We supply mountain-rescue and power-line crews who carry rope, radios and medical packs to places that no vehicle reaches.
They need a load-carrying multirotor drone, flown through the view of its own nose camera (FPV).

1. Load: 4.5 kg rated, 5 kg at most. Take-off mass is 8 kg, battery included, which leaves 1,580 g for the empty aircraft.
2. Battery: the crews' six-cell packs, 22.2 V, 10 Ah, 1.42 kg, about 165 x 65 x 60 mm. We can order them with any plug. Hover at 8 kg may take 1,800 W.
3. Propellers: 10-inch with a 5 mm bore, as on the crews' other aircraft, so that spares serve both.
4. Transport: ready to fly, without battery and video antenna, in a case 700 x 700 x 125 mm inside.
5. If one motor fails at 8 kg, the pilot must still be able to land under control.
6. Gusts: 2 g of lift at 8 kg for a second or two.
7. Loads vary in shape. They are held by 20 mm straps and must stay clear of the propellers.
8. The ground sets are given: control on 915 MHz, analogue video on 5.8 GHz. The camera must set by hand from level to 35 degrees up.
9. A broken arm must be changed in the field with hand tools, with the other arms left in place.
10. Volume is 1,000 a year. Factory cost should stay under 600 euros without battery.
11. We are an ordinary small-aircraft maker. We have lathes, mills, routers, printers, a press brake and a board assembly line, and regular suppliers for mouldings, castings, forgings, stampings, extrusions, springs, magnets and electronics.

## Design

**Eight rotors in a 700 mm case**

At 8 kg each corner of a four-cornered aircraft holds up 2 kg, or 19.6 N. Four single 10-inch rotors could do that, but a dead motor then drops a corner. So I want eight. Laid out flat with 20 mm between tips, eight 254 mm discs sit on a circle of 274 / (2 sin 22.5°) = 358 mm radius and measure 915 mm across. The case allows 700. Four arms with a rotor above and another below each fit, at the price of the lower rotor working in the upper one's stream.

For power I count each pair as one disc: 4 x 19.6^1.5 / √(2 x 1.225 x 0.0507) = 985 W ideal. With about 0.7 for the blades and 0.8 for motor and controller that is 1,760 W, or about 80 A from the pack. It is close enough to 1,800 W to need a test.

The discs could stand closer than they do. With 20 mm between tips the axes would lie at ±137 mm, and the lower discs would sweep 12 mm over the corner of a 110 x 118 mm load tray. I put the motor axes 479 mm apart across the diagonal. That leaves 34 mm from disc to tray corner and 85 mm between discs, and the aircraft measures 593 mm square over its tips. Each lower rotor turns against its upper one, so the torques cancel on every arm and the lower blades take out some of the swirl.

**Two motors on one arm**

A motor of this size gives about 4.2 kg of static thrust. A pair, less a fifth for the shared stream, lifts 2 x 4.2 x 0.8 x 9.81 = 66 N. That is the arm's load case. All four arms at once would be 3.4 g at 8 kg, so the tray's case is 165 N and the top plate's, under the battery, 47 N.

The arm is 7 mm phenolic laminate reinforced with carbon cloth, 14.4 mm wide at its waist. At the start of the waist, 121 mm from the motor, the stress is 66 x 121 / (14.4 x 7² / 6) = 68 MPa. At the hole for the tray post's bolt it is 66 x 170.5 / (18.7 x 7² / 6) = 74 MPa, and up to three times that, 220 MPa, at the hole's edge. Stiffness sets the thickness: at 50 GPa, and with the waist's width throughout, the tip rises 66 x 164.5³ / (3 x 50,000 x 14.4 x 7³ / 12) = 4.8 mm, and a 5 mm arm would rise 13. The modulus, and a bending strength well above those 220 MPa, have to be confirmed on the sheet we buy. Moulded arms would need tooling, while routed sheet needs none at 4,000 arms a year.

Two 3 mm plates clamp the arms. Each arm ends in a fork, 3.4 mm wide, round one M3 screw of the board stack. To change an arm, one takes off its motors with their wires still on, cuts three ties, removes three screws, slackens the stack screw and slides the arm out. Each arm has a standoff hole on both sides of its axis, so one pattern serves all four corners.

Motors mounted back to back would cover each other's screws. So the upper one is screwed to the arm from below, and the lower one to a 3 mm motor plate of its own. Four bolts outside the bells join plate and arm. An upper motor can therefore only be changed after the lower one is off.

**The motors**

At 900 rpm/V the torque is 60 / (2π x 900) = 0.0106 N m an ampere. Hover takes about 22 A in a winding, or 0.23 N m; I rate the motor at 33 A lasting and 60 A peak, which give 0.35 and 0.64 N m. If one motor fails, its partner needs at most twice its hover torque, 44 A. That is under the peak but over the lasting figure, so the pilot should land at once.

The wound stator, magnets and bearings are bought; we turn base, cap, ring and shaft. The steel ring behind the magnets has a 1.7 mm wall. With 1.1 T in the gap, half a pole's flux is 1.1 x 6 x 15 / 2 = 50 µWb through 1.7 x 18.5 mm of steel, or 1.6 T. A 1 mm wall would saturate. Shaft and bell run in two 6 x 12 x 4 mm bearings with centres 16 mm apart. A screw, washer and O-ring hold the bell in. On the upper motors the thrust passes through that O-ring, so its float needs measuring.

The cost aim settles the propellers. Eight an aircraft rule out hand-laid carbon, so they are moulded in PA6-GF30, from one mould for each hand.

**Eighty amperes through the tail**

A 60 A plug can't carry the hover. An XT90 is specified for 90 A lasting and 270 A in a burst, but with the pack down to 21 V and in the 1.007 kg/m³ air of 2,000 m, hover takes 80 x 22.2 / 21 x √(1.225 / 1.007) = 93 A. So I take a larger plug with 6 mm pins, for 120 A lasting and the same burst, and the packs are ordered to match. Catalogues differ, so the supplier must confirm both figures. Lift of 2 g needs 80 x 2^1.5 = 226 A. The flight controller allows 270 A for 2 s, then 120 A, which in that thin air still lifts (120 / 93)^(2/3) = 1.2 g. The heat run has to prove the 2 s and set how soon another burst may follow. An 8 AWG lead runs to two crimped splices, and 12 AWG tails go on to two four-channel speed controllers of 60 A a channel, each with a 680 µF capacitor. One board drives the upper motors and the other the lower ones. If a board dies, a rotor still turns at every corner, two each way. Three motor wires run above each arm and three below.

The flight controller sits on top of the stack, on the standard 30.5 mm square. The video transmitter and the receiver lie in the tail, and a holder printed in PA12 is pressed onto the rear standoffs. It carries the control aerial and the socket for the video one.

**Battery above, load below, camera in front**

The pack is 60 mm thick, and only 48 mm is free between tray and screw heads. So it is strapped on the 2 mm top plate, and the tray is left to the load. On the bare plate it would rest on screw heads 1.65 mm high, which could pierce a cell and start a fire. So a 5 mm foam pad is glued to the plate, with holes for the heads. Even squeezed to half, it holds the pack 0.85 mm above them.

The bay under the top plate is 25 mm high. At 40 degrees up, the camera needs 30 mm from the case's lowest corner to the lens's top. So in the nose the bay runs down to the bottom plate, 35 mm, and two upright plates hold the camera by its side screws.

The lower shafts reach 47 mm below the bottom plate. Posts of 50 mm and a 3 mm tray leave their tips 6 mm above the floor, with an overall height of 110 mm. Clearance of 40 mm for grass would make it 144, too high for the case.

**Putting it together**

Bottom plate, first arm and middle plate go over the pins of a jig; the other arms slide in one by one. Standoffs, posts and motors follow. Each speed controller is soldered and inspected while it lies open, the lower one first. Then come flight controller, camera, ties, top plate, battery pad and tray, and the propellers last.

**Check against the brief**

1. Load: at 5 kg and 3.4 g the tray sees 165 x 97.6 / 4 / (110 x 3² / 6) = 24 MPa and the top plate 47 x 69.2 / 4 / (44 x 2² / 6) = 28 MPa; they and the arms wait for the sheet's strength. Lift to be tested. Empty mass is missed: my tally is about 1,770 g with its wiring, 12% over, to be confirmed on the scales. With 4.5 kg it takes off at 7.7 kg, but with 5 kg at 8.2, so the 5 kg load is narrowly missed too: 8 kg allows about 4.8. To lose the 190 g, and what legs and guard add, the motors need a shorter stator and the frame lighter plates. Whether that saves enough is open, and the stator's heat and hover power have to be worked out.
2. The pack fits: centred on its foam pad, its corners stay 35 mm outside the upper discs. Hover power: to be tested, about 1,760 W expected, which leaves 40 W for what the guard and the shorter stator cost. The plug needs a heat run, as it may work at 93 / 120 = 78% of its rating.
3. Propellers: met, 254 mm on a 5 mm shaft.
4. Case: to be checked with legs and guard. Without them the aircraft measures 593 x 593 x 110 mm, which leaves them 15 mm of height.
5. Motor failure: to be tested; 44 A is under the 60 A peak, but how long the winding stands it has to be worked out.
6. 2 g: to be tested; 2.25 g expected at the plug's peak, and with a low pack at 2,000 m still (270 / 93)^(2/3) = 2.0 g, though without margin.
7. Straps: met, with slots 25 mm long. Clearance: met only for loads inside the tray's outline, 110 x 118 mm; missed for wider ones. Anything taller than 48 mm goes under the tray, and the aircraft then stands on it. It could tip over with its blades turning, so folding legs must hold it above such loads and above grass, and an open guard must keep wide ones out of the lower discs. Leg length and lost lift have to be worked out.
8. Radio and video: met in band, with a 915 MHz receiver and a 5.8 GHz transmitter; the buyer must tell us the control set's protocol. Camera: met, level to 40 degrees.
9. Arm change: met, without soldering.
10. Cost: not costed; parts and labour have to be added up against the 600 euros before release. Routed sheet, one arm pattern, one motor and moulded propellers serve it.

Two weak spots remain. Until it has its legs, with 6 mm under the shafts, it needs a level, hard place to land. And the windings are open and the bearings only shielded, so it isn't for rain. That stays open: we must ask whether the crews fly in it, which would take coated boards and sealed bearings.

The model that follows doesn't have the legs, the guard and the lower mass yet, and I won't release it without them.

design.py (build123d, millimetres) builds the pieces and their assembly, and ends with product, the parts list, where each made piece names the folder of its shop programs. Its other words: bodies: what moves as one, the first standing still; joins: how the copies of a body hold; joints: a tree, each at 0 in the pose drawn; holds_by: the pair that keeps a setting, or hand, or load; cables: drawn only; order: each copy with the way it comes from, and how far; show: about six seconds of the product at work; in_place: wound, tied or threaded where it sits; carries: the load of its use; yearly: how many are made in a year; spec: the ratings, loads, sizes and flows of such a product; drives: what moves each axis; tools: tool points with their payload; balances: it walks, flies, swims or balances. Part 1 of 2:

FILE: design.py
"""Coaxial X8 FPV drone with 10-inch propellers. The nose points to -y; it stands on its tray."""

import functools
import math

from build123d import *


# ---------------------------------------------------------------- frame
WHEELBASE = 479
REACH = WHEELBASE / 2
ARM_T, PLATE_T, TOP_T, CHEEK_T = 7, 3, 2, 2.5
POST_L, BAY_H, STANDOFF_D = 50, 25, 5
STANDOFF_THREAD, STANDOFF_HOLE = 8.5, 10.5  # depth of thread and of tap drill at each end
Z_BOTTOM = PLATE_T + POST_L
Z_ARM = Z_BOTTOM + PLATE_T
Z_MIDDLE = Z_ARM + ARM_T
Z_DECK = Z_MIDDLE + PLATE_T
Z_TOP = Z_DECK + BAY_H
NOSE_H = Z_TOP - Z_ARM
M3_CLEAR, M2_CLEAR, M3_SINK, PRESS_NUT_HOLE = 3.2, 2.2, 6.72, 4.2  # ISO 10642 head, clinch nut shank
CORNERS = {"front left": (1, -1), "rear left": (1, 1), "rear right": (-1, 1), "front right": (-1, -1)}

STACK = 30.5  # standard flight stack: four M3 on a 30.5 square
ARM_BOLT_R, POST_R, EAR_R = 55, 69, 75  # along each arm from the centre
MID_STANDOFF, NOSE_STANDOFF, TAIL_STANDOFF = (19.3, 34.6), (15.5, -115), (14.7, 95)
MOTOR_PATTERN, SHAFT_WAY = 19, 10  # standard 3115 motor base: four M3 on a 19 bolt circle
POD_BOLTS = [(-25.5, 8.5), (21, 13.5)]  # from the motor axis, on both sides
TAB_L, SLOT_W, SLOT_L, RELIEF_D = 12, 2.7, 13.6, 2.4  # the corners of a tab wedge in the round ends of its slot
CHEEK_PROUD = 0.05  # each shoulder of a camera plate stands so far past the standoffs, so that the top plate clamps it
FORK_W = 3.4  # an arm slides in and out between the plates, guided by its slackened stack screw

# Half outlines as (x, y, corner radius); the arm's x runs from the centre of the aircraft.
ARM_ROOT_W, ARM_WAIST_W = 15, 7.2
ARM_SHANK = [(8, 7.8, 2), (15.2, ARM_ROOT_W, 4), (44, ARM_ROOT_W, 20), (EAR_R, 10, 100), (118, ARM_WAIST_W, 200), (188, ARM_WAIST_W, 40)]
MOTOR_PAD = [(-4, 19, 30), (10.5, 16, 12), (22, 21.5, 5), (28.5, 11.5, 5), (24, 3, 9)]
MOTOR_PLATE_HEEL = (-30.5, 12.1, 4)
TOP_OUTLINE = [(6.5, -111, 6), (12, -120, 3), (19.5, -120, 4.5), (19.5, -51, 20), (25.5, -35, 10), (22, -23, 15), (22, 23, 15),
               (25.5, 35, 10), (16.5, 57, 25), (16.5, 85, 10), (19, 90, 6), (19, 100, 4), (9, 100, 3), (6, 88.5, 4)]
TOP_WINDOWS = [(46, 1), (17.5, 1), (-15.5, -1), (-39.5, 1), (-66.5, 1)]  # y, and the way that the outer edge is shifted
WINDOW_X, WINDOW_W, WINDOW_L, WINDOW_SLANT, WINDOW_R = 6.3, 7, 10.5, 4, 1.6
DIAMOND_Y, DIAMOND_L, DIAMOND_W = 60.5, 14, 9.5
PACK_PAD, PACK_PAD_HOLE = (50, 100, 5), 7  # holds the battery above the heads of the top screws
WIDE_SLOT = (15.3, -94)  # second pair of tab slots, for a wider camera
NOSE_OUTLINE = [(4, -124, 10), (19.5, -120, 4), (19.5, -60, 8)]
NOSE_WINDOW, NOSE_WINDOW_Y = (9, 15), -103
BRACE_X, BOTTOM_REAR_Y = 41.5, 44
MIDDLE_FRONT_Y = -58
MIDDLE_WAIST_X, MIDDLE_WAIST_R = 32, 20
TAIL_OUTLINE = [(22, 42, 11), (15.5, 62, 30), (15.5, 86, 8), (19, 91, 5), (19, 100, 4), (8, 104, 6)]
CENTRE_VENT = 12
TRAY_W, TRAY_L, TRAY_R = 110, 118, 5
STRAP_SLOT, STRAP_AT = (25, 5.5), (43, 26)

# ---------------------------------------------------------------- 3115 motor, z from its mounting face
MOTOR_D, MOTOR_L, SHAFT_TIP = 37.1, 32.1, 47
FOOT_D, FOOT_T, LEG_W, FOOT_HUB_D, LEG_FILLET = 33.4, 5, 7, 20, 2.5
STATOR_D, STATOR_H, STATOR_BORE, STATOR_Z, TEETH = 31, 15, 15, 9, 12
YOKE_D, TOOTH_W, SHOE_T, SLOT_GAP, KEY_D = 18, 2.6, 0.9, 1.6, 1.2
COIL = [(9.6, 4.6, 17.6), (14.1, 6.6, 19.4)]  # radius, width and height at each end of a tooth
LEAD_Z, LEAD_END = 6.2, 17
GLUE = 0.04  # on diameter
BEARING_BORE, BEARING_D, BEARING_W = 6, 12, 4  # MR126ZZ
INNER_RING_D, BALL_D, BALL_CIRCLE, BALLS, BEARING_Z = 7.8, 1.6, 9, 9, (4.5, 20.5)
BEARING_SEAT = 11.99  # 12 N7
COLUMN_TOP = BEARING_Z[1] + BEARING_W
SHOULDER_D, COLUMN_BORE = 15.8, 10.6  # the shoulder stays inside the tapped holes
RING_Z, CAP_Z, RING_BORE = 8.5, 27, 33.7  # the bore leaves a wall that carries the magnets' flux without saturating
SPIGOT_H, SPIGOT_BORE, RIM_H, SEAT_D, SEAT_H = 3, 32, 1, 14, 1
SERRATIONS, SERRATION_H = 24, 0.3  # bite into the propeller's hub
VENTS, VENT_R, SPOKE_W, VENT_FILLET = 6, (8.2, 16), 2.4, 1.6
POLES, MAGNET_W, AIR_GAP = 14, 6, 0.25
NOTCH_W, NOTCH_H = MAGNET_W + 0.06, 2.5  # the spigot ends in teeth that space the magnets
PUTTY_T, PUTTY_ARC, PUTTY_L = 1, 30, 8  # amount and angle differ from bell to bell
COLLAR_D, JOURNAL_D, CAP_SEAT_D, PROP_SHAFT_D = 7.4, 5.99, 6.03, 5  # M5 propeller shaft; the cap's press fit holds it while the lock nut is turned
SHAFT_END, SHAFT_STEP, PROP_THREAD, RETAINER_THREAD, RETAINER_HOLE = 3.7, 31.8, 9.5, 5.5, 7.5
LEAD_IN = 0.3
WASHER_D, WASHER_T, ORING_CORD = 9, 0.8, 1  # DIN 9021 M3

# ---------------------------------------------------------------- 10 x 5 x 3 propeller, z from the hub's underside
PROP_D, PROP_PITCH, BLADES = 254, 127, 3
HUB_D, HUB_H, HUB_BORE, HUB_DRAFT = 14, 7, 5.1, 0.5
HUB_CORE_D, HUB_CORE_H, HUB_CORE_R = 2, 4.5, 4.8  # six pockets under the hub keep its walls even
ROOT_ANGLE, CAMBER, EDGE_LAND = 24, 0.04, 0.6
# radius, leading edge, trailing edge, height of the trailing edge, thickness
BLADE = [(4, 4.2, -4.2, 0.9, 4.6), (11, 6.5, -5.8, 0.6, 4.4), (20, 8.6, -7.8, 0.6, 3.7), (30, 9.8, -9.8, 0.6, 3.1), (40, 10.4, -10.5, 0.6, 2.7),
         (50, 10.8, -9.8, 1.1, 2.4), (62, 11, -8.6, 2.1, 2.1), (75, 10.8, -7.3, 2.8, 1.9), (88, 10.1, -6.2, 3.2, 1.7), (100, 8.9, -5.1, 3.5, 1.5),
         (110, 7.5, -4.3, 3.7, 1.4), (118, 6, -3.6, 3.8, 1.3), (123, 4.7, -3.2, 3.9, 1.2), (PROP_D / 2, 1.6, -2.6, 4, 1.1)]
BLADE_ANGLES = {"front left": (27.5, 93.5), "rear left": (85, 96.5), "rear right": (57.5, 78.5), "front right": (30, 28)}  # upper, lower

# ---------------------------------------------------------------- electronics
TORQUE_PER_AMP = 0.0106  # N m, at 900 rpm/V
HOVER_AMPS, RATED_AMPS, PEAK_AMPS = 22, 33, 60  # in a winding: in hover at 8 kg, lasting (an estimate), and the controller's most
PLUG_AMPS, PLUG_PEAK_AMPS = 120, 270  # the battery plug's, lasting and in a burst
BATTERY_LIMIT = 120  # A, the most that the two speed controllers are given for longer than a burst
BOARD_T, BOARD_HOLE, BOARD_R = 1.6, 4, 3
ESC_W, ESC_L, ESC_TAB_X, ESC_TAB_W, ESC_TAB_L = 46, 50, 6.5, 11, 7
PHASE_PAD_X, PHASE_PAD_Y = ESC_W / 2 - 2.2, (2, 6, 10)
BATTERY_PAD_Y, BATTERY_HOLE, PHASE_HOLE, SIGNAL_HOLE = ESC_L / 2 + 3.2, 3, 1.4, 0.7
FC_W, FC_PAD_EDGE, FC_PAD_PITCH, FC_SOCKET_X = 38, 17.3, 2.2, 6
FC_SIDE_PADS = ["CAM_IN", "GND", "+9V", "TX3", "RX3", "+5V", "GND", "TX6", "RX6", "LED"]  # right edge, from the front
FC_REAR_PADS = ["+5V", "GND", "TX1", "RX1", "+9V", "GND", "VTX_OUT", "TX4"]  # rear edge, from the right
PRESS_NUT_H, GROMMET_D, GROMMET_H = 1.5, 6, 5.8  # the grommets are 6.6 high until the stack nuts squeeze them
Z_GROMMETS = [Z_DECK + PRESS_NUT_H + k * GROMMET_H for k in range(3)]
Z_BOARDS = [z + (GROMMET_H - BOARD_T) / 2 for z in Z_GROMMETS]
SOCKET, PLUG, PLUG_OUT, SOCKET_INSET = (10, 4.3, 2.9), (8.8, 5, 1.9), 2, 0.6  # JST SH, eight ways
CAN_D, CAN_L, CAN_Y, CAN_LEADS, CAN_PAD_Y = 10, 25, 34, 5, 30.4  # one on the other, each behind the tabs of its board
Z_CANS = [Z_DECK + (k + 0.5) * CAN_D for k in range(2)]
LEAD_D, TAIL_D = 6.3, 4.2  # 8 AWG from the plug, 12 AWG on to each speed controller
SPLICE_W, SPLICE_H, SPLICE_L, SPLICE_Y = 5.6, 9.6, 12, 48  # they lie in the grooves between the capacitors, under one tie
SPLICE_RISE, Z_SPLICE = (SPLICE_H - SPLICE_W) / 2, Z_DECK + CAN_D
SPLICE_X = math.sqrt(((CAN_D + SPLICE_W) / 2) ** 2 - (CAN_D / 2 - SPLICE_RISE) ** 2)
VTX_W, VTX_H, VTX_FOOT, VTX_PATTERN, VTX_Y = 28, 8, 3, 20, 75
VTX_SOCKET_X, VTX_SOCKET_Z = 8.5, 5
RX_W, RX_H, RX_Y, TAPE_T = 12, 3, 96.5, 1
CAMERA_W, CAMERA_Y, CAMERA_Z, CAMERA_TILT = 19, -100, 71, 10  # standard 19 mm micro camera
CAMERA_FRONT, CAMERA_BACK, LENS_D, LENS_OUT, GLASS_D = 5, 8, 14, 20, 9
PIVOT_WASHER_T = 0.3  # ISO 7089 M2
CHEEK_X = (CAMERA_W + CHEEK_T) / 2
CHEEK_FRONT, CHEEK_BACK = 13, 14
CHEEK_WINDOWS = [[(-9, 3.5, 1.6), (10, 3.5, 1.6), (10, 11, 1.6), (-9, 10, 1.6)], [(-9, 22, 1.6), (10, 24, 1.6), (10, 31, 1.6), (-9, 31, 1.6)]]
HOLDER_Z, HOLDER_SLOPE, HOLDER_L, HOLDER_T = 80, 28, 59, 4
SLEEVE_D, SLEEVE_BORE = 8.6, STANDOFF_D - 0.1  # the sleeves grip the standoffs and fill the bay from plate to plate
HOLDER_OUTLINE = [(9, 15, 4), (11.5, 1, 0), (18, 1, 0), (18, 30, 40), (13, HOLDER_L, 0)]
HOLDER_WINDOW, HOLDER_WINDOW_AT, SMA_AT, SMA_D, SMA_HOLE = (14, 8), 47, 31, 6.35, 6.6  # SMA bulkhead, 1/4-36 thread
SMA_HEX, SMA_POCKET, SMA_POCKET_H = 8, 8.2, 1.5  # a pocket keys the jack, and leaves 6.5 of thread over its nut
ANTENNA_L, ANTENNA_HUB, ANTENNA_HUB_L, ANTENNA_CONE_L, ANTENNA_SLEEVE = 151, 5, 30, 2, 2.6
TUBE_D, TUBE_L, TUBE_BORE = 8.4, 36, ANTENNA_HUB - 0.1  # the clip grips the hub, and closes in behind both of its cones
TUBE_MOUTH, COAX_WAY, COAX_BOSS = 4.3, 3.2, 5.6  # the U.FL plug is threaded through first, then the antenna snaps in
POWER_PLUG, POWER_SHEATH = (25, 24, 12), (23, 12, 11)
POWER_PITCH, POWER_PIN_D = 12.5, 6  # for the pack's socket of the same type, plain or anti-spark
POWER_AT, POWER_TURN = (-12, 140, 99.5), (10, 0, 9)
PHASE_D, PHASE_PITCH = 2.3, 2.4  # 18 AWG silicone wire
ROOT_TIE_R, TIE_R, ROOT_TIE_W, TIE_W, TIE_T = 92, (128, 182), 9, 2.5, 1


# ================================================================ helpers
def rounded(corners):
    """A face inside corners (x, y, radius)."""
    with BuildSketch() as face:
        Polygon(*[(x, y) for x, y, _ in corners], align=None)
        for x, y, radius in corners:
            if radius:
                fillet(face.vertices().sort_by_distance((x, y, 0))[0], radius)
    return face.sketch


def about_y(half):
    return half + [(-x, y, r) for x, y, r in reversed(half)]


def about_x(half):
    return [(x, -y, r) for x, y, r in half] + half[::-1]


def on_arm(along, aside, corner=(1, 1)):
    """x and y of a place on an arm; aside counts toward the flank of the aircraft."""
    return corner[0] * (along + aside) / math.sqrt(2), corner[1] * (along - aside) / math.sqrt(2)


def pair(x, y):
    return [(x, y), (-x, y)]


def four(x, y):
    return [(sx * x, sy * y) for sx, sy in CORNERS.values()]


def ear(corner):
    """The end of a body plate over an arm, from the keel side to the flank."""
    return [(*on_arm(EAR_R, aside, corner), 5) for aside in (-9.5, 9.5)]


STACK_HOLES = four(STACK / 2, STACK / 2)
ARM_BOLTS = four(*on_arm(ARM_BOLT_R, 0))
POSTS = four(*on_arm(POST_R, 0))
MID_STANDOFFS = four(*MID_STANDOFF)
SHORT_STANDOFFS = MID_STANDOFFS + pair(*TAIL_STANDOFF)
MOTOR_HOLES = four(*on_arm(MOTOR_PATTERN / 2, 0))
POD_HOLES = [(x, side * y) for x, y in POD_BOLTS for side in (1, -1)]
VTX_HOLES = four(VTX_PATTERN / 2, VTX_PATTERN / 2)
ON_FLOOR = (Align.CENTER, Align.CENTER, Align.MIN)


def turned(profile):
    """The section (radius, z) of a round piece, to be revolved about z."""
    with BuildSketch(Plane.XZ) as section:
        Polygon(*profile, align=None)
    return section.sketch


# ================================================================ carbon frame
def make_arm():
    with BuildPart() as arm:
        extrude(rounded(about_x(ARM_SHANK + [(REACH + x, y, r) for x, y, r in MOTOR_PAD])), ARM_T, dir=(0, 0, 1))
        along, aside = on_arm(MID_STANDOFF[1], MID_STANDOFF[0])
        with BuildSketch():
            SlotCenterToCenter(STACK * math.sqrt(2), FORK_W)
        extrude(amount=ARM_T, mode=Mode.SUBTRACT)
        with Locations((along, aside), (along, -aside), (ARM_BOLT_R, 0), (POST_R, 0)):
            Hole(M3_CLEAR / 2)
        with Locations((REACH, 0)):
            Hole(SHAFT_WAY / 2)
            with Locations(*POD_HOLES):
                Hole(M3_CLEAR / 2)
        with Locations(Location((REACH, 0, 0), (180, 0, 0))), Locations(*MOTOR_HOLES):
            CounterSinkHole(M3_CLEAR / 2, M3_SINK / 2, counter_sink_angle=90)
    return arm.part


def make_motor_plate():
    """Carries the lower motor, so that the screws of both motors can be reached"""
    with BuildPart() as plate:
        extrude(rounded(about_x([MOTOR_PLATE_HEEL] + MOTOR_PAD)), PLATE_T, dir=(0, 0, 1))
        Hole(SHAFT_WAY / 2)
        with Locations(*POD_HOLES):
            Hole(PRESS_NUT_HOLE / 2)
        with Locations((0, 0, PLATE_T)), Locations(*MOTOR_HOLES):
            CounterSinkHole(M3_CLEAR / 2, M3_SINK / 2, counter_sink_angle=90)
    return plate.part


def make_bottom_plate():
    front, rear = CORNERS["front left"], CORNERS["rear left"]
    brace_y = BRACE_X - 13.5 * math.sqrt(2)
    half = (NOSE_OUTLINE + [(*on_arm(ARM_BOLT_R, -13.5, front), 8)] + ear(front) + [(BRACE_X, -brace_y, 8), (BRACE_X, brace_y, 8)]
            + ear(rear)[::-1] + [(26, BOTTOM_REAR_Y, 10)])
    with BuildPart() as plate:
        extrude(rounded(about_y(half)), PLATE_T, dir=(0, 0, 1))
        with BuildSketch():
            with Locations((0, NOSE_WINDOW_Y)):
                RectangleRounded(*NOSE_WINDOW, 3)
            with Locations(*pair(CHEEK_X, CAMERA_Y)):
                SlotOverall(SLOT_L, SLOT_W, rotation=90)
            Circle(CENTRE_VENT / 2)
        extrude(amount=PLATE_T, mode=Mode.SUBTRACT)
        with Locations(*STACK_HOLES, *MID_STANDOFFS, *ARM_BOLTS, *POSTS, *pair(*NOSE_STANDOFF)):
            Hole(M3_CLEAR / 2)
    return plate.part


def make_middle_plate():
    front, rear = CORNERS["front left"], CORNERS["rear left"]
    waist_y = MIDDLE_WAIST_X - ARM_ROOT_W * math.sqrt(2) + 1
    half = ([(49, MIDDLE_FRONT_Y, 4), ear(front)[1], (MIDDLE_WAIST_X, -waist_y, MIDDLE_WAIST_R), (MIDDLE_WAIST_X, waist_y, MIDDLE_WAIST_R)]
            + ear(rear)[::-1] + TAIL_OUTLINE)
    with BuildPart() as plate:
        extrude(rounded(about_y(half)), PLATE_T, dir=(0, 0, 1))
        Hole(CENTRE_VENT / 2)
        with Locations(*STACK_HOLES, *ARM_BOLTS):
            Hole(PRESS_NUT_HOLE / 2)
        with Locations(*SHORT_STANDOFFS, *POSTS, *pair(SPLICE_X + (SPLICE_W + TIE_T) / 2, SPLICE_Y)):
            Hole(M3_CLEAR / 2)
        with Locations((0, VTX_Y)), Locations(*VTX_HOLES):
            Hole(M2_CLEAR / 2)
    return plate.part


def make_top_plate():
    with BuildPart() as plate:
        extrude(rounded(about_y(TOP_OUTLINE)), TOP_T, dir=(0, 0, 1))
        with BuildSketch():
            for y, way in TOP_WINDOWS:
                add(rounded([(WINDOW_X + u * WINDOW_W / 2, y + v * WINDOW_L / 2 + u * way * WINDOW_SLANT / 2, WINDOW_R)
                             for u, v in ((-1, -1), (1, -1), (1, 1), (-1, 1))]))
            with Locations((CHEEK_X, CAMERA_Y), WIDE_SLOT):
                SlotOverall(SLOT_L, SLOT_W, rotation=90)
            mirror(about=Plane.YZ)
            add(rounded([(u * DIAMOND_W / 2, DIAMOND_Y + v * DIAMOND_L / 2, WINDOW_R) for u, v in ((0, -1), (1, 0), (0, 1), (-1, 0))]))
        extrude(amount=TOP_T, mode=Mode.SUBTRACT)
        with Locations(*SHORT_STANDOFFS, *pair(*NOSE_STANDOFF)):
            Hole(M3_CLEAR / 2)
    return plate.part


def make_camera_plate():
    """Drawn flat: x runs aft from the camera's pivot, y up from the bottom plate."""
    low, high = -CHEEK_PROUD, NOSE_H + CHEEK_PROUD
    with BuildPart() as plate:
        with BuildSketch():
            add(rounded([(-CHEEK_FRONT, low, 1), (CHEEK_BACK, low, 1), (CHEEK_BACK, high, 1), (-CHEEK_FRONT, high, 1)]))
            with Locations((0, -PLATE_T)):
                Rectangle(TAB_L, PLATE_T + NOSE_H + TOP_T, align=(Align.CENTER, Align.MIN))
            with Locations(*pair((TAB_L + RELIEF_D) / 2, low), *pair((TAB_L + RELIEF_D) / 2, high)):
                Circle(RELIEF_D / 2, mode=Mode.SUBTRACT)  # lets the shoulders seat
            for window in CHEEK_WINDOWS:
                add(rounded(window), mode=Mode.SUBTRACT)
        extrude(amount=CHEEK_T)
        with Locations((0, CAMERA_Z - Z_ARM)):
            Hole(M2_CLEAR / 2)
    return plate.part


def make_tray():
    with BuildPart() as tray:
        with BuildSketch():
            RectangleRounded(TRAY_W, TRAY_L, TRAY_R)
            with Locations(*four(*STRAP_AT)):
                SlotOverall(*STRAP_SLOT, rotation=90, mode=Mode.SUBTRACT)
        extrude(amount=PLATE_T)
        with Locations(Rot(180, 0, 0)), Locations(*POSTS):
            CounterSinkHole(M3_CLEAR / 2, M3_SINK / 2, counter_sink_angle=90)
    return tray.part


def standoff(length):
    with BuildPart() as post:
        Cylinder(STANDOFF_D / 2, length, align=ON_FLOOR)
        chamfer(post.edges().filter_by(GeomType.CIRCLE), 0.2)
        with Locations((0, 0, length), Rot(180, 0, 0)):
            Hole(3 / 2, STANDOFF_THREAD)  # M3
            Hole(2.5 / 2, STANDOFF_HOLE)
    return post.part


def make_body_standoff():
    return standoff(BAY_H)


def make_nose_standoff():
    return standoff(NOSE_H)


def make_tray_post():
    return standoff(POST_L)


HOLDER_PLANE = Plane(Location((0, TAIL_STANDOFF[1], HOLDER_Z), (-HOLDER_SLOPE, 0, 0)))


def clip_outline(width):
    """Half the room for the antenna, along x: so wide at the hub, and narrower at the lips."""
    lip = ANTENNA_SLEEVE / 2 + 0.1
    half = [(ANTENNA_HUB_L / 2, width / 2), (ANTENNA_HUB_L / 2 + ANTENNA_CONE_L, lip), (TUBE_L / 2, lip), (TUBE_L / 2, 0)]
    with BuildSketch() as room:
        Polygon(*[(-x, y) for x, y in half], *half[::-1], align=None)
    return room.sketch


def make_antenna_holder():
    """Two sleeves on the tail standoffs, and a sloping tongue with the SMA hole and the clip for the T antenna."""
    clip = HOLDER_PLANE.location * Pos(0, HOLDER_L)
    with BuildPart() as holder:
        extrude(HOLDER_PLANE * rounded(about_y(HOLDER_OUTLINE)), HOLDER_T / 2, both=True)
        with BuildSketch(HOLDER_PLANE):
            with Locations((0, HOLDER_WINDOW_AT)):
                RectangleRounded(*HOLDER_WINDOW, 3)
            with Locations((0, SMA_AT)):
                Circle(SMA_HOLE / 2)
        extrude(amount=HOLDER_T, both=True, mode=Mode.SUBTRACT)
        extrude(HOLDER_PLANE.location * Pos(0, SMA_AT, -HOLDER_T / 2) * hex_socket(SMA_POCKET), SMA_POCKET_H, mode=Mode.SUBTRACT)
        with Locations(clip):
            Cylinder(TUBE_D / 2, TUBE_L, rotation=(0, 90, 0))
            Cylinder(COAX_BOSS / 2, HOLDER_L - HOLDER_WINDOW_AT - HOLDER_WINDOW[1] / 2, rotation=(90, 0, 0), align=ON_FLOOR)
            Cylinder(COAX_WAY / 2, HOLDER_L - HOLDER_WINDOW_AT, rotation=(90, 0, 0), align=ON_FLOOR, mode=Mode.SUBTRACT)
        revolve(clip * clip_outline(TUBE_BORE), Axis.X.located(clip), mode=Mode.SUBTRACT)
        for side in (90, -90):
            extrude(clip * Rot(side, 0, 0) * clip_outline(TUBE_MOUTH), TUBE_D, dir=HOLDER_PLANE.y_dir, mode=Mode.SUBTRACT)
        with Locations((0, 0, Z_DECK)), Locations(*pair(*TAIL_STANDOFF)):
            Cylinder(SLEEVE_D / 2, BAY_H, align=ON_FLOOR)
        with Locations(Pos(0, 0, Z_DECK) * Rot(180, 0, 0)), Locations(*pair(TAIL_STANDOFF[0], -TAIL_STANDOFF[1])):
            CounterSinkHole(SLEEVE_BORE / 2, SLEEVE_BORE / 2 + LEAD_IN, BAY_H, 90)
    return holder.part


# ================================================================ motor
def foot_outline():
    """Four legs on a hub; the gaps between them let air and the leads through."""
    with BuildSketch() as foot:
        Circle(FOOT_HUB_D / 2)
        with PolarLocations(0, 2, 45, 180):
            Rectangle(FOOT_D + 8, LEG_W)
        fillet([v for v in foot.vertices() if math.hypot(v.X, v.Y) < FOOT_HUB_D / 2 + 1], LEG_FILLET)
    return foot.sketch


def make_motor_base():
    seat, column, lower_top = BEARING_SEAT / 2, (STATOR_BORE - GLUE) / 2, BEARING_Z[0] + BEARING_W
    with BuildPart() as base:
        revolve(turned([(seat + LEAD_IN, 0), (FOOT_D / 2, 0), (FOOT_D / 2, FOOT_T), (SHOULDER_D / 2, FOOT_T), (SHOULDER_D / 2, STATOR_Z),
                        (column, STATOR_Z), (column, COLUMN_TOP - LEAD_IN), (column - LEAD_IN, COLUMN_TOP), (seat + LEAD_IN, COLUMN_TOP),
                        (seat, COLUMN_TOP - LEAD_IN), (seat, BEARING_Z[1]), (COLUMN_BORE / 2, BEARING_Z[1]), (COLUMN_BORE / 2, lower_top),
                        (seat, lower_top), (seat, LEAD_IN)]), Axis.Z)
        extrude(foot_outline(), COLUMN_TOP, mode=Mode.INTERSECT)
        with Locations(*MOTOR_HOLES):
            Hole(3 / 2)  # M3
    return base.part


def make_stator_core():
    with BuildPart() as core:
        with BuildSketch(Plane.XY.offset(STATOR_Z)):
            Circle(STATOR_D / 2)
            Circle(STATOR_D / 2 - SHOE_T, mode=Mode.SUBTRACT)
            with PolarLocations(STATOR_D / 2, TEETH, 180 / TEETH):
                Rectangle(4 * SHOE_T, SLOT_GAP, mode=Mode.SUBTRACT)
            with PolarLocations(0, TEETH // 2, 0, 180):
                Rectangle(STATOR_D - SHOE_T, TOOTH_W)
            Circle(YOKE_D / 2)
            Circle(STATOR_BORE / 2, mode=Mode.SUBTRACT)
            with Locations((STATOR_BORE / 2, 0)):
                Circle(KEY_D / 2, mode=Mode.SUBTRACT)  # index notch of the laminations
        extrude(amount=STATOR_H)
    return core.part


def make_stator_winding():
    """Twelve coils, the ring of their cross-overs, and three lead-outs toward -x."""
    middle = STATOR_Z + STATOR_H / 2
    with BuildPart() as coil:
        for radius, width, height in COIL:
            with BuildSketch(Plane.YZ.offset(radius)), Locations((0, middle)):
                RectangleRounded(width, height, width / 2 - 0.3)
        loft()
        with Locations((STATOR_D / 2, 0, middle)):
            Box(STATOR_D, TOOTH_W, STATOR_H, mode=Mode.SUBTRACT)
    with BuildPart() as winding:
        with PolarLocations(0, TEETH):
            add(coil.part)
        revolve(turned([(10, LEAD_Z + 0.4), (11.6, LEAD_Z + 0.4), (11.6, STATOR_Z - 0.7), (10, STATOR_Z - 0.7)]), Axis.Z)
        with BuildSketch(Plane.YZ.offset(-LEAD_END)), Locations((0, LEAD_Z)), GridLocations(PHASE_PITCH, 0, 3, 1):
            Circle(1)
        extrude(amount=LEAD_END - 10.5)
    return winding.part


def make_bearing_outer_ring():
    """With its two shields and its balls as one piece"""
    outside, race, shield = BEARING_D / 2, COLUMN_BORE / 2 - 0.2, INNER_RING_D / 2 + 0.1
    upper = [(race, BEARING_W), (race, BEARING_W - 0.15), (shield, BEARING_W - 0.15), (shield, BEARING_W - 0.45), (race, BEARING_W - 0.45)]
    with BuildPart() as ring:
        revolve(turned([(outside, 0), (outside, BEARING_W), *upper, *[(r, BEARING_W - z) for r, z in reversed(upper)]]), Axis.Z)
        with Locations((0, 0, BEARING_W / 2)), PolarLocations(BALL_CIRCLE / 2, BALLS, 20):
            Sphere(BALL_D / 2, rotation=(0, 90, 0))
    return ring.part


def tube(bore, outside, height):
    with BuildPart() as ring:
        Cylinder(outside / 2, height, align=ON_FLOOR)
        Hole(bore / 2)
    return ring.part


def make_bearing_inner_ring():
    with BuildPart() as ring:
        add(tube(BEARING_BORE, INNER_RING_D, BEARING_W))
        with Locations((0, 0, BEARING_W / 2)):
            Torus(BALL_CIRCLE / 2, BALL_D / 2 + 0.01, mode=Mode.SUBTRACT)
    return ring.part


def make_motor_shaft():
    journal, collar, seat, thread = JOURNAL_D / 2, COLLAR_D / 2, CAP_SEAT_D / 2, PROP_SHAFT_D / 2
    with BuildPart() as shaft:
        revolve(turned([(0, SHAFT_END), (journal - LEAD_IN, SHAFT_END), (journal, SHAFT_END + LEAD_IN), (journal, COLUMN_TOP), (collar, COLUMN_TOP),
                        (collar, CAP_Z), (seat, CAP_Z), (seat, SHAFT_STEP - LEAD_IN), (seat - LEAD_IN, SHAFT_STEP), (thread, SHAFT_STEP),
                        (thread, SHAFT_TIP - 0.6), (thread - 0.6, SHAFT_TIP), (0, SHAFT_TIP)]), Axis.Z)
        with Locations(Location((0, 0, SHAFT_END), (180, 0, 0))):
            Hole(3 / 2, RETAINER_THREAD)  # M3
            Hole(2.5 / 2, RETAINER_HOLE)
    return shaft.part


def vent_outline():
    """The window between two spokes, about +x."""
    with BuildSketch() as vent:
        Circle(VENT_R[1])
        Circle(VENT_R[0], mode=Mode.SUBTRACT)
        half = math.radians(180 / VENTS)
        apex = SPOKE_W / 2 / math.sin(half)
        Polygon((apex, 0), (apex + MOTOR_D, -MOTOR_D * math.tan(half)), (apex + MOTOR_D, MOTOR_D * math.tan(half)), align=None, mode=Mode.INTERSECT)
        fillet([v for v in vent.vertices() if abs(v.Y) > 1], VENT_FILLET)
    return vent.sketch


def make_bell_cap():
    bore, spigot, low = BEARING_BORE / 2, (RING_BORE - GLUE) / 2, CAP_Z - SPIGOT_H - NOTCH_H
    with BuildPart() as cap:
        revolve(turned([(bore + LEAD_IN, CAP_Z), (SPIGOT_BORE / 2, CAP_Z), (SPIGOT_BORE / 2, low), (spigot - LEAD_IN, low), (spigot, low + LEAD_IN),
                        (spigot, CAP_Z), (MOTOR_D / 2, CAP_Z), (MOTOR_D / 2, CAP_Z + RIM_H), (SEAT_D / 2, MOTOR_L - SEAT_H), (SEAT_D / 2, MOTOR_L),
                        (bore, MOTOR_L), (bore, CAP_Z + LEAD_IN)]), Axis.Z)
        with Locations((0, 0, low)), PolarLocations(spigot, POLES):
            Box(NOTCH_W, NOTCH_W, NOTCH_H, align=ON_FLOOR, mode=Mode.SUBTRACT)
        with BuildSketch(), PolarLocations(0, VENTS):
            add(vent_outline())
        extrude(amount=MOTOR_L, mode=Mode.SUBTRACT)
        with Locations((0, 0, MOTOR_L)), PolarLocations(SEAT_D / 2, SERRATIONS):
            Box(SEAT_D - BEARING_BORE + 1, SERRATION_H * math.sqrt(2), SERRATION_H * math.sqrt(2), rotation=(45, 0, 0), mode=Mode.SUBTRACT)
    return cap.part


def make_flux_ring():
    with BuildPart() as ring:
        revolve(turned([(RING_BORE / 2, RING_Z), (MOTOR_D / 2 - LEAD_IN, RING_Z), (MOTOR_D / 2, RING_Z + LEAD_IN), (MOTOR_D / 2, CAP_Z),
                        (RING_BORE / 2 + LEAD_IN, CAP_Z), (RING_BORE / 2, CAP_Z - LEAD_IN)]), Axis.Z)
    return ring.part


def make_magnet():
    """An arc with parallel sides, about +x; its chamfered ends find the notch in the cap."""
    with BuildPart() as magnet:
        with BuildSketch(Plane.YZ), Locations((0, STATOR_Z + STATOR_H / 2)):
            outline = Rectangle(MAGNET_W, STATOR_H)
            chamfer(outline.vertices(), LEAD_IN)
        extrude(amount=RING_BORE / 2)
        Cylinder((RING_BORE - GLUE) / 2, CAP_Z, align=ON_FLOOR, mode=Mode.INTERSECT)
        Cylinder(STATOR_D / 2 + AIR_GAP, CAP_Z, align=ON_FLOOR, mode=Mode.SUBTRACT)
    return magnet.part


def putty(bore, low, height, arc):
    """A dab inside a bore, which the spin presses against its wall."""
    outside = (bore - GLUE) / 2
    with BuildPart() as dab:
        revolve(Rot(0, 0, -arc / 2) * turned([(outside - PUTTY_T, low), (outside, low), (outside, low + height), (outside - PUTTY_T, low + height)]), Axis.Z, arc)
    return dab.part


def make_cap_putty():
    return putty(SPIGOT_BORE, CAP_Z - SPIGOT_H + 0.5, SPIGOT_H - 1, PUTTY_ARC)


def make_ring_putty():
    """Between two magnets, at the open end of the bell."""
    return putty(RING_BORE, STATOR_Z, PUTTY_L, PUTTY_ARC / 8)


def make_oring():
    with BuildPart() as ring:
        Torus((BEARING_BORE + ORING_CORD) / 2, ORING_CORD / 2)
    return ring.part


# ================================================================ propeller
def camber_point(row, s):
    """The blade's middle line at a radius, s from 0 at the leading edge to 1 at the trailing edge."""
    radius, lead, trail, low, _ = row
    chord = lead - trail
    rise = chord * min(PROP_PITCH / (2 * math.pi * radius), math.tan(math.radians(ROOT_ANGLE)))
    return Vector(radius, lead - s * chord, low + rise * (1 - s) + CAMBER * chord * 4 * s * (1 - s))


AEROFOIL = [(0, 0), (0.06, 0.5), (0.16, 0.85), (0.33, 1), (0.55, 0.87), (0.78, 0.52), (1, 0)]  # share of chord, share of thickness


def blade_section(row):
    swell = [Vector(0, 0, (EDGE_LAND + (row[4] - EDGE_LAND) * full) / 2) for _, full in AEROFOIL]
    back, face = ([camber_point(row, s) + way * t for (s, _), t in zip(AEROFOIL, swell)] for way in (1, -1))
    with BuildLine() as section:
        Spline(*back)
        Line(back[-1], face[-1])
        Spline(*face[::-1])
        Line(face[0], back[0])
    return Face(section.wire())


@functools.cache
def make_propeller_ccw():
    with BuildPart() as blade:
        loft([blade_section(row) for row in BLADE])
    with BuildPart() as propeller:
        Cone(HUB_D / 2, HUB_D / 2 - HUB_H * math.tan(math.radians(HUB_DRAFT)), HUB_H, rotation=(0, 0, 60), align=ON_FLOOR)
        with PolarLocations(0, BLADES):
            add(blade.part)
        Hole(HUB_BORE / 2)
        with PolarLocations(HUB_CORE_R, 2 * BLADES, 30):
            Cone(HUB_CORE_D / 2, HUB_CORE_D / 2 - 0.1, HUB_CORE_H, align=ON_FLOOR, mode=Mode.SUBTRACT)
    return propeller.part


def make_propeller_cw():
    with BuildPart() as propeller:
        mirror(make_propeller_ccw(), about=Plane.XZ)
    return propeller.part


def make_propeller_nut():
    """DIN 6926 M5 flange nut with a nylon insert."""
    with BuildPart() as nut:
        with BuildSketch():
            RegularPolygon(8 / 2, 6, major_radius=False)
        extrude(amount=4.9)
        revolve(turned([(0, 0), (5.9, 0), (5.9, 1), (3.9, 1.8), (3.9, 6.2), (3.2, 7), (0, 7)]), Axis.Z)
        Hole(PROP_SHAFT_D / 2)
    return nut.part


# ================================================================ boards and bought electronics
def make_speed_controller():
    with BuildPart() as board:
        with BuildSketch() as outline:
            RectangleRounded(ESC_W, ESC_L, BOARD_R)
            with Locations(*pair(ESC_TAB_X, ESC_L / 2)):
                RectangleRounded(ESC_TAB_W, 2 * ESC_TAB_L, 1)
            fillet([v for v in outline.vertices() if abs(v.Y - ESC_L / 2) < 0.01 and abs(v.X) < ESC_TAB_X + ESC_TAB_W], 0.8)
        extrude(amount=BOARD_T)
        with Locations(*STACK_HOLES):
            Hole(BOARD_HOLE / 2)
    return board.part


def fc_pad(row, k):
    """x and y of a solder pad of the flight controller."""
    along = (k - (len(row) - 1) / 2) * FC_PAD_PITCH
    return (-FC_PAD_EDGE, along) if row is FC_SIDE_PADS else (along, FC_PAD_EDGE)


def make_flight_controller():
    with BuildPart() as board:
        with BuildSketch():
            RectangleRounded(FC_W, FC_W, BOARD_R)
        extrude(amount=BOARD_T)
        with Locations(*STACK_HOLES):
            Hole(BOARD_HOLE / 2)
    return board.part


def make_grommet():
    low, high = (GROMMET_H - BOARD_T) / 2, (GROMMET_H + BOARD_T) / 2
    outside, neck = GROMMET_D / 2, BOARD_HOLE / 2
    with BuildPart() as grommet:
        revolve(turned([(1.5, 0), (outside - 0.5, 0), (outside, 0.5), (outside, low), (neck, low), (neck, high), (outside, high),
                        (outside, GROMMET_H - 0.5), (outside - 0.5, GROMMET_H), (1.5, GROMMET_H)]), Axis.Z)
    return grommet.part


def make_harness_socket():
    """Its mouth lies at y = 0 and faces -y."""
    with BuildPart() as socket:
        Box(*SOCKET, align=(Align.CENTER, Align.MIN, Align.MIN))
        with Locations((0, -PLUG_OUT, SOCKET[2] / 2)):
            Box(*PLUG, align=(Align.CENTER, Align.MIN, Align.CENTER), mode=Mode.SUBTRACT)
    return socket.part


def make_harness_plug():
    with BuildPart() as plug:
        with Locations((0, -PLUG_OUT, SOCKET[2] / 2)):
            Box(*PLUG, align=(Align.CENTER, Align.MIN, Align.CENTER))
            Box(SOCKET[0], 1, PLUG[2], align=(Align.CENTER, Align.MIN, Align.CENTER))
    return plug.part


def make_capacitor():
    radius = CAN_D / 2
    with BuildPart() as can:
        revolve(turned([(0, 0), (radius - 0.6, 0), (radius, 0.6), (radius, 2), (radius - 0.6, 2.8), (radius, 3.6), (radius, CAN_L - 0.6),
                        (radius - 0.6, CAN_L), (0, CAN_L)]), Axis.Z)
    return can.part


def make_lead_splice():
    """A crimped copper sleeve in heat-shrink, along y: one 8 AWG wire in, two 12 AWG wires out."""
    with BuildPart() as splice:
        with BuildSketch(Plane.XZ):
            SlotOverall(SPLICE_H, SPLICE_W, rotation=90)
        extrude(amount=SPLICE_L / 2, both=True)
        chamfer([edge for end in splice.faces().filter_by(Plane.XZ) for edge in end.edges()], LEAD_IN)
    return splice.part


def make_video_transmitter():
    """A board in a finned case on four tapped feet; harness socket in front, MMCX socket behind."""
    with BuildPart() as unit:
        with BuildSketch(Plane.XY.offset(VTX_FOOT)):
            RectangleRounded(VTX_W, VTX_W, 2)
        extrude(amount=VTX_H)
        with Locations((0, 0, VTX_FOOT + VTX_H)), GridLocations(3, 0, 8, 1):
            Box(1.6, VTX_W, 4, mode=Mode.SUBTRACT)
        with Locations(*VTX_HOLES):
            Cylinder(2.2, VTX_FOOT, align=ON_FLOOR)
            Cylinder(2 / 2, 4, align=ON_FLOOR, mode=Mode.SUBTRACT)  # M2
        with Locations((VTX_SOCKET_X, -VTX_W / 2, VTX_SOCKET_Z)):
            Box(5, 2, 3)
        with Locations((0, VTX_W / 2, VTX_FOOT + 4)):
            Cylinder(1.8, 5, rotation=(90, 0, 0))
    return unit.part


def make_receiver():
    with BuildPart() as unit:
        Box(RX_W, RX_W, 1, align=ON_FLOOR)
        with Locations((0, -0.5, 0)):
            Box(RX_W - 3, 6, RX_H, align=ON_FLOOR)
        with Locations((3, 4.4, 0)):
            Cylinder(1.1, RX_H - 0.4, align=ON_FLOOR)  # U.FL socket
    return unit.part


def make_foam_tape():
    with BuildPart() as tape:
        Box(RX_W, RX_W, TAPE_T, align=ON_FLOOR)
    return tape.part


def make_battery_pad():
    with BuildPart() as pad:
        with BuildSketch():
            RectangleRounded(*PACK_PAD[:2], 5)
        extrude(amount=PACK_PAD[2])
        with Locations(*MID_STANDOFFS):
            Hole(PACK_PAD_HOLE / 2)
    return pad.part


def make_t_antenna():
    hub, sleeve = ANTENNA_HUB_L / 2, ANTENNA_SLEEVE / 2
    half = [(ANTENNA_HUB / 2, hub), (sleeve, hub + ANTENNA_CONE_L), (sleeve, hub + 8), (0.8, hub + 9),
            (0.8, ANTENNA_L / 2 - 12), (sleeve, ANTENNA_L / 2 - 11), (sleeve, ANTENNA_L / 2), (0, ANTENNA_L / 2)]
    with BuildPart() as antenna:
        revolve(turned([(r, -z) for r, z in reversed(half)] + half), Axis.Z)
    return antenna.part


def make_sma_socket():
    """Right-angle bulkhead jack; z = 0 is the face that bears on the panel, and its cable leaves toward -y."""
    with BuildPart() as jack:
        with BuildSketch():
            RegularPolygon(SMA_HEX / 2, 6, major_radius=False)
        extrude(amount=-2)
        Cylinder(SMA_D / 2, 11, align=ON_FLOOR)
        with Locations((0, 0, 11)):
            Hole(2.3, 2)
        with Locations((0, 0, -4)):
            Box(5.5, 5.5, 4)
            Cylinder(1.5, 7, rotation=(90, 0, 0), align=ON_FLOOR)
    return jack.part


def make_camera():
    """The pivot is the x axis, and it looks along -y."""
    with BuildPart() as camera:
        with BuildSketch(Plane.XZ.offset(-CAMERA_BACK)):
            RectangleRounded(CAMERA_W, CAMERA_W, 2.5)
        extrude(amount=CAMERA_BACK + CAMERA_FRONT)
        chamfer(camera.faces().sort_by(Axis.Y)[0].edges(), 1)
        with BuildSketch(Plane.XY):
            Polygon(*[(r, -y) for r, y in [(0, CAMERA_FRONT), (7.5, CAMERA_FRONT), (7.5, 10), (6, 10), (6, 15), (LENS_D / 2, 15.5), (LENS_D / 2, LENS_OUT - 0.5),
                                           (LENS_D / 2 - 0.5, LENS_OUT), (5.5, LENS_OUT), (GLASS_D / 2, LENS_OUT - 1), (GLASS_D / 2, LENS_OUT - 2), (0, LENS_OUT - 2)]], align=None)
        revolve(axis=Axis.Y)
        with Locations((0, CAMERA_BACK, 4)):
            Box(6, 4, 3.2)  # socket
        with Locations(*[Location((side * CAMERA_W / 2, 0, 0), (0, side * 90, 0)) for side in (1, -1)]):
            Hole(2 / 2, 4)  # M2
    return camera.part


def make_camera_lens():
    with BuildPart() as lens:
        with BuildSketch():
            with BuildLine():
                Polyline((0, -LENS_OUT + 0.2), (0, -LENS_OUT + 2), (GLASS_D / 2, -LENS_OUT + 2), (GLASS_D / 2, -LENS_OUT + 1.2))
                TangentArc((0, -LENS_OUT + 0.2), (GLASS_D / 2, -LENS_OUT + 1.2), tangent=(1, 0))
            make_face()
        revolve(axis=Axis.Y)
    return lens.part


def plug_outline(width, height):
    """Square at the plus pole, bevelled at the minus pole."""
    return rounded(about_x([(-width / 2, height / 2 - 2.5, 0.5), (2.5 - width / 2, height / 2, 0.5), (width / 2, height / 2, 0.8)]))

def make_battery_plug():
    """It is plugged in toward +y."""
    width, length, height = POWER_PLUG
    with BuildPart() as plug:
        extrude(Plane.XZ * plug_outline(width, height), length, dir=(0, 1, 0))
        extrude(Plane.XZ.offset(-length) * plug_outline(width - 1.8, height - 1.8), length / 2, dir=(0, -1, 0), mode=Mode.SUBTRACT)
        with Locations(*pair(POWER_PITCH / 2, 0)):
            Cylinder(POWER_PIN_D / 2, 2 * length, rotation=(90, 0, 0), mode=Mode.SUBTRACT)
        with Locations((0, 4, 0)), GridLocations(0, 1.6, 1, 4), Locations((0, 0, height / 2), (0, 0, -height / 2)):
            Box(8, 0.8, 0.8, mode=Mode.SUBTRACT)  # finger grip
    return plug.part


def make_plug_sheath():
    width, length, height = POWER_SHEATH
    with BuildPart() as sheath:
        with BuildSketch(Plane.XZ):
            RectangleRounded(width, height, 2)
            with Locations(*pair(POWER_PITCH / 2, 0)):
                Circle(LEAD_D / 2 + 0.3, mode=Mode.SUBTRACT)
        extrude(amount=length)
    return sheath.part


def make_plug_pin():
    with BuildPart() as pin:
        with BuildSketch(Plane.XZ.offset(4)):
            Circle(POWER_PIN_D / 2)
        extrude(amount=-(POWER_PLUG[1] + 3))
        chamfer(pin.edges().sort_by(Axis.Y)[-1], 0.6)
    return pin.part


def cable_tie(half_width):
    """Drawn tight round an arm and six wires, its head under the arm's +y edge."""
    bundle = (1.5 * PHASE_PITCH, ARM_T / 2 + PHASE_PITCH + 0.2)
    loop = [(sy * y, sz * z) for sy, sz, order in ((1, 1, 1), (-1, 1, -1), (-1, -1, 1), (1, -1, -1)) for y, z in [(half_width, ARM_T / 2), bundle][::order]]
    with BuildPart() as tie:
        with BuildSketch(Plane.YZ):
            Polygon(*loop, align=None)
            offset(amount=TIE_T)
        extrude(amount=TIE_W / 2, both=True)
        with Locations((0, half_width + 1.6, -ARM_T / 2 - 1)):
            Box(4.2, 3.8, 3.6)
        with BuildSketch(Plane.YZ):
            Polygon(*loop, align=None)
        extrude(amount=TIE_W, both=True, mode=Mode.SUBTRACT)
    return tie.part


def make_lead_tie():
    """Through the middle plate and over both capacitors and both splices, its head underneath"""
    with BuildSketch() as bundle:
        with Locations((0, Z_MIDDLE + PLATE_T / 2)):
            Rectangle(2 * SPLICE_X + SPLICE_W, PLATE_T)
        with Locations((0, Z_CANS[1])):
            Circle(CAN_D / 2)
        with Locations(*pair(SPLICE_X, Z_SPLICE + SPLICE_RISE)):
            Circle(SPLICE_W / 2)
        make_hull()
    with BuildPart() as tie:
        with BuildSketch(Plane.XZ):
            offset(bundle.sketch, TIE_T)
            add(bundle.sketch, mode=Mode.SUBTRACT)
        extrude(amount=TIE_W / 2, both=True)
        with Locations((0, 0, Z_MIDDLE)):
            Box(3.8, 4.2, 3.6, align=(Align.CENTER, Align.CENTER, Align.MAX))
    return tie.part


# ================================================================ standard fasteners
def hex_socket(across):
    with BuildSketch() as socket:
        RegularPolygon(across / 2, 6, major_radius=False)
    return socket.sketch


def shank(d, length):
    return [(0, -length), (d / 2 - 0.12 * d, -length), (d / 2, 0.12 * d - length)]


def button_screw(length):
    """ISO 7380 M3."""
    with BuildPart() as screw:
        with BuildSketch(Plane.XZ):
            with BuildLine():
                Polyline((1.15, 1.65), (0, 1.65), *shank(3, length), (1.5, 0), (2.85, 0), (2.85, 0.25))
                RadiusArc((2.85, 0.25), (1.15, 1.65), -3)
            make_face()
        revolve(axis=Axis.Z)
        extrude(Pos(0, 0, 1.65) * hex_socket(2), -1.1, mode=Mode.SUBTRACT)
    return screw.part


def sunk_screw(length):
    """ISO 10642 M3."""
    with BuildPart() as screw:
        revolve(turned(shank(3, length) + [(1.5, -1.86), (M3_SINK / 2, 0), (0, 0)]), Axis.Z)
        extrude(hex_socket(2), -1.2, mode=Mode.SUBTRACT)
    return screw.part


def cap_screw(length):
    """ISO 4762 M2."""
    with BuildPart() as screw:
        revolve(turned(shank(2, length) + [(1, 0), (1.9, 0), (1.9, 1.8), (1.75, 2), (0, 2)]), Axis.Z)
        extrude(Pos(0, 0, 2) * hex_socket(1.5), -1.1, mode=Mode.SUBTRACT)
    return screw.part


def hex_nut(thread, across, height):
    with BuildPart() as nut:
        extrude(hex_socket(across), height)
        revolve(turned([(thread / 2, 0), (across / 2, 0), (0.58 * across, 0.3), (0.58 * across, height - 0.3), (across / 2, height), (thread / 2, height)]),
                Axis.Z, mode=Mode.INTERSECT)
    return nut.part


def make_press_nut():
    with BuildPart() as nut:
        revolve(turned([(1.5, -0.9), (PRESS_NUT_HOLE / 2, -0.9), (PRESS_NUT_HOLE / 2, 0), (3.15, 0), (3.15, PRESS_NUT_H), (1.5, PRESS_NUT_H)]), Axis.Z)
    return nut.part


# ================================================================ places
FLIP = Rot(180, 0, 0)
ARMS = [Rot(0, 0, math.degrees(math.atan2(sy, sx))) for sx, sy in CORNERS.values()]
PODS = [arm * Pos(REACH, 0, 0) for arm in ARMS]
MOTORS = [pod * level for pod in PODS for level in (Pos(0, 0, Z_MIDDLE), Pos(0, 0, Z_BOTTOM) * FLIP)]
ROTORS = [f"{corner} {level}" for corner in CORNERS for level in ("upper", "lower")]
# 1: anticlockwise from above. The diagonals turn alike; each lower propeller has the other hand and turns against its upper one
SPIN = [level * sx * sy for sx, sy in CORNERS.values() for level in (1, -1)]
PROPS = [Pos(*on_arm(REACH, 0, CORNERS[corner]), z) * Rot(0, 0, angle) for corner, angles in BLADE_ANGLES.items()
         for z, angle in zip((Z_MIDDLE + MOTOR_L, Z_BOTTOM - MOTOR_L - HUB_H), angles)]
CAMERA = Location((0, CAMERA_Y, CAMERA_Z), (-CAMERA_TILT, 0, 0))
CHEEKS = [Plane((x - CHEEK_T / 2, CAMERA_Y, Z_ARM), (0, 1, 0), (1, 0, 0)).location for x in (CHEEK_X, -CHEEK_X)]
PIVOTS = [Location((side * (CAMERA_W / 2 + CHEEK_T), CAMERA_Y, CAMERA_Z), (0, side * 90, 0)) for side in (1, -1)]
SOCKETS = ([Pos(0, SOCKET_INSET - ESC_L / 2, z + BOARD_T) for z in Z_BOARDS[:2]]
           + [Pos(x, SOCKET_INSET - FC_W / 2, Z_BOARDS[2] + BOARD_T) for x in (FC_SOCKET_X, -FC_SOCKET_X)])
CANS = [Location((0, CAN_Y, z), (-90, 0, 0)) for z in Z_CANS]
SMA = HOLDER_PLANE.location * Pos(0, SMA_AT, SMA_POCKET_H - HOLDER_T / 2)
BATTERY_PLUG = Location(POWER_AT, POWER_TURN)
TIE_TURNS = (180, 180, 0, 180)  # the side of each arm on which the heads lie


def ties(radii):
    return [arm * Pos(r, 0, Z_ARM + ARM_T / 2) * Rot(0, 0, turn) for arm, turn in zip(ARMS, TIE_TURNS) for r in radii]


def at(points, z, turn=Location()):
    return [Pos(x, y, z) * turn for x, y in points]


def copies(piece, places):
    return [piece.moved(place) for place in places]


if __name__ == "__main__":
    assembly = Compound(children=[
        Pos(0, 0, Z_BOTTOM) * make_bottom_plate(),  # Bottom plate-1
        Pos(0, 0, Z_MIDDLE) * make_middle_plate(),  # Middle plate-1
        Pos(0, 0, Z_TOP) * make_top_plate(),  # Top plate-1
        make_tray(),  # Tray-1
        *copies(make_arm(), [arm * Pos(0, 0, Z_ARM) for arm in ARMS]),  # Arm
        *copies(make_motor_plate(), [pod * Pos(0, 0, Z_BOTTOM) for pod in PODS]),  # Motor plate
        *copies(make_camera_plate(), CHEEKS),  # Camera plate
        *copies(make_body_standoff(), at(SHORT_STANDOFFS, Z_DECK)),  # Body standoff
        *copies(make_nose_standoff(), at(pair(*NOSE_STANDOFF), Z_ARM)),  # Nose standoff
        *copies(make_tray_post(), at(POSTS, PLATE_T)),  # Tray post
        make_antenna_holder(),  # Antenna holder-1
        *copies(make_press_nut(), at(STACK_HOLES + ARM_BOLTS, Z_DECK) + [pod * p for pod in PODS for p in at(POD_HOLES, Z_BOTTOM, FLIP)]),  # Press nut
        *copies(button_screw(35), at(STACK_HOLES, Z_BOTTOM, FLIP)),  # Stack screw
        *copies(button_screw(16), at(ARM_BOLTS, Z_BOTTOM, FLIP)),  # Arm bolt
        *copies(button_screw(20), at(MID_STANDOFFS, Z_BOTTOM, FLIP) + at(POSTS, Z_DECK)),  # Frame bolt
        *copies(button_screw(10), at(pair(*NOSE_STANDOFF), Z_BOTTOM, FLIP) + at(pair(*TAIL_STANDOFF), Z_MIDDLE, FLIP)),  # Standoff screw
        *copies(button_screw(8), at(SHORT_STANDOFFS + pair(*NOSE_STANDOFF), Z_TOP + TOP_T)),  # Top screw
        *copies(sunk_screw(10), at(POSTS, 0, FLIP)),  # Tray screw
        *copies(button_screw(12), [pod * p for pod in PODS for p in at(POD_HOLES, Z_MIDDLE)]),  # Motor plate bolt
        *copies(sunk_screw(12), [motor * p for motor in MOTORS[::2] for p in at(MOTOR_HOLES, -ARM_T, FLIP)]),  # Upper motor screw
        *copies(sunk_screw(8), [motor * p for motor in MOTORS[1::2] for p in at(MOTOR_HOLES, -PLATE_T, FLIP)]),  # Lower motor screw
        *copies(make_motor_base(), MOTORS),  # Motor base
        *copies(make_stator_core(), MOTORS),  # Stator core
        *copies(make_stator_winding(), MOTORS),  # Stator winding
        *copies(make_bearing_outer_ring(), [motor * Pos(0, 0, z) for motor in MOTORS for z in BEARING_Z]),  # Bearing outer ring
        *copies(make_bearing_inner_ring(), [motor * Pos(0, 0, z) for motor in MOTORS for z in BEARING_Z]),  # Bearing inner ring
        *copies(make_motor_shaft(), MOTORS),  # Motor shaft
        *copies(make_bell_cap(), MOTORS),  # Bell cap
        *copies(make_flux_ring(), MOTORS),  # Flux ring
        *copies(make_magnet(), [motor * Rot(0, 0, k * 360 / POLES) for motor in MOTORS for k in range(0, POLES, 2)]),  # North magnet
        *copies(make_magnet(), [motor * Rot(0, 0, k * 360 / POLES) for motor in MOTORS for k in range(1, POLES, 2)]),  # South magnet
        *copies(make_cap_putty(), MOTORS),  # Cap putty
        *copies(make_ring_putty(), [motor * Rot(0, 0, 180 / POLES) for motor in MOTORS]),  # Ring putty
        *copies(make_oring(), [motor * Pos(0, 0, (SHAFT_END + BEARING_Z[0]) / 2) for motor in MOTORS]),  # Preload O-ring
        *copies(tube(M3_CLEAR, WASHER_D, WASHER_T), [motor * Pos(0, 0, SHAFT_END - WASHER_T) for motor in MOTORS]),  # Shaft washer
        *copies(button_screw(5), [motor * Pos(0, 0, SHAFT_END - WASHER_T) * FLIP for motor in MOTORS]),  # Shaft screw
        *copies(make_propeller_cw(), [p for p, spin in zip(PROPS, SPIN) if spin < 0]),  # Propeller CW
        *copies(make_propeller_ccw(), [p for p, spin in zip(PROPS, SPIN) if spin > 0]),  # Propeller CCW
        *copies(make_propeller_nut(), [motor * Pos(0, 0, MOTOR_L + HUB_H) for motor in MOTORS]),  # Propeller nut
        *copies(make_speed_controller(), [Pos(0, 0, z) for z in Z_BOARDS[:2]]),  # Speed controller
        Pos(0, 0, Z_BOARDS[2]) * make_flight_controller(),  # Flight controller-1
        *copies(make_grommet(), [p for z in Z_GROMMETS for p in at(STACK_HOLES, z)]),  # Grommet
        *copies(hex_nut(3, 5.5, 2.4), at(STACK_HOLES, Z_GROMMETS[2] + GROMMET_H)),  # Stack nut
        *copies(make_harness_socket(), SOCKETS),  # Harness socket
        *copies(make_harness_plug(), SOCKETS),  # Harness plug
        *copies(make_capacitor(), CANS),  # Capacitor
        *copies(make_lead_splice(), at(pair(SPLICE_X, SPLICE_Y), Z_SPLICE)),  # Lead splice
        Pos(0, VTX_Y, Z_DECK) * make_video_transmitter(),  # Video transmitter-1
        *copies(cap_screw(6), [Pos(0, VTX_Y) * p for p in at(VTX_HOLES, Z_MIDDLE, FLIP)]),  # Transmitter screw
        Pos(0, RX_Y, Z_DECK) * make_foam_tape(),  # Foam tape-1
        Pos(0, RX_Y, Z_DECK + TAPE_T) * make_receiver(),  # Receiver-1
        HOLDER_PLANE.location * Pos(0, HOLDER_L) * Rot(0, 90, 0) * make_t_antenna(),  # T antenna-1
        SMA * make_sma_socket(),  # SMA socket-1
        SMA * Pos(0, 0, HOLDER_T - SMA_POCKET_H) * hex_nut(SMA_D, SMA_HEX, 2),  # SMA nut-1
        CAMERA * make_camera(),  # Camera-1
        CAMERA * make_camera_lens(),  # Camera lens-1
        *copies(tube(M2_CLEAR, 5, PIVOT_WASHER_T), PIVOTS),  # Camera washer
        *copies(cap_screw(6), [pivot * Pos(0, 0, PIVOT_WASHER_T) for pivot in PIVOTS]),  # Camera screw
        BATTERY_PLUG * make_battery_plug(),  # Battery plug-1
        BATTERY_PLUG * make_plug_sheath(),  # Plug sheath-1
        *copies(make_plug_pin(), [BATTERY_PLUG * Pos(x, y) for x, y in pair(POWER_PITCH / 2, 0)]),  # Plug pin
        *copies(cable_tie(ROOT_TIE_W), ties([ROOT_TIE_R])),  # Root cable tie
        *copies(cable_tie(ARM_WAIST_W), ties(TIE_R)),  # Cable tie
        Pos(0, SPLICE_Y, 0) * make_lead_tie(),  # Lead tie-1
        Pos(0, 0, Z_TOP + TOP_T) * make_battery_pad(),  # Battery pad-1
    ])


# ================================================================ wiring
def spot(place, x=0, y=0, z=0):
    return list((place * Pos(x, y, z)).position)


def cable(d, finish, points, first=None, last=None, end_on="frame"):
    """A cable through points; at each it heads from the point before to the point after, unless first or last says otherwise."""
    points = [Vector(*p) for p in points]
    ways = [points[min(k + 1, len(points) - 1)] - points[max(k - 1, 0)] for k in range(len(points))]
    ways[0], ways[-1] = Vector(*first) if first else ways[0], Vector(*last) if last else ways[-1]
    bodies = ["frame"] * (len(points) - 1) + [end_on]
    return {"d": d, "finish": finish, "through": [[body, list(p), list(w.normalized())] for body, p, w in zip(bodies, points, ways)]}
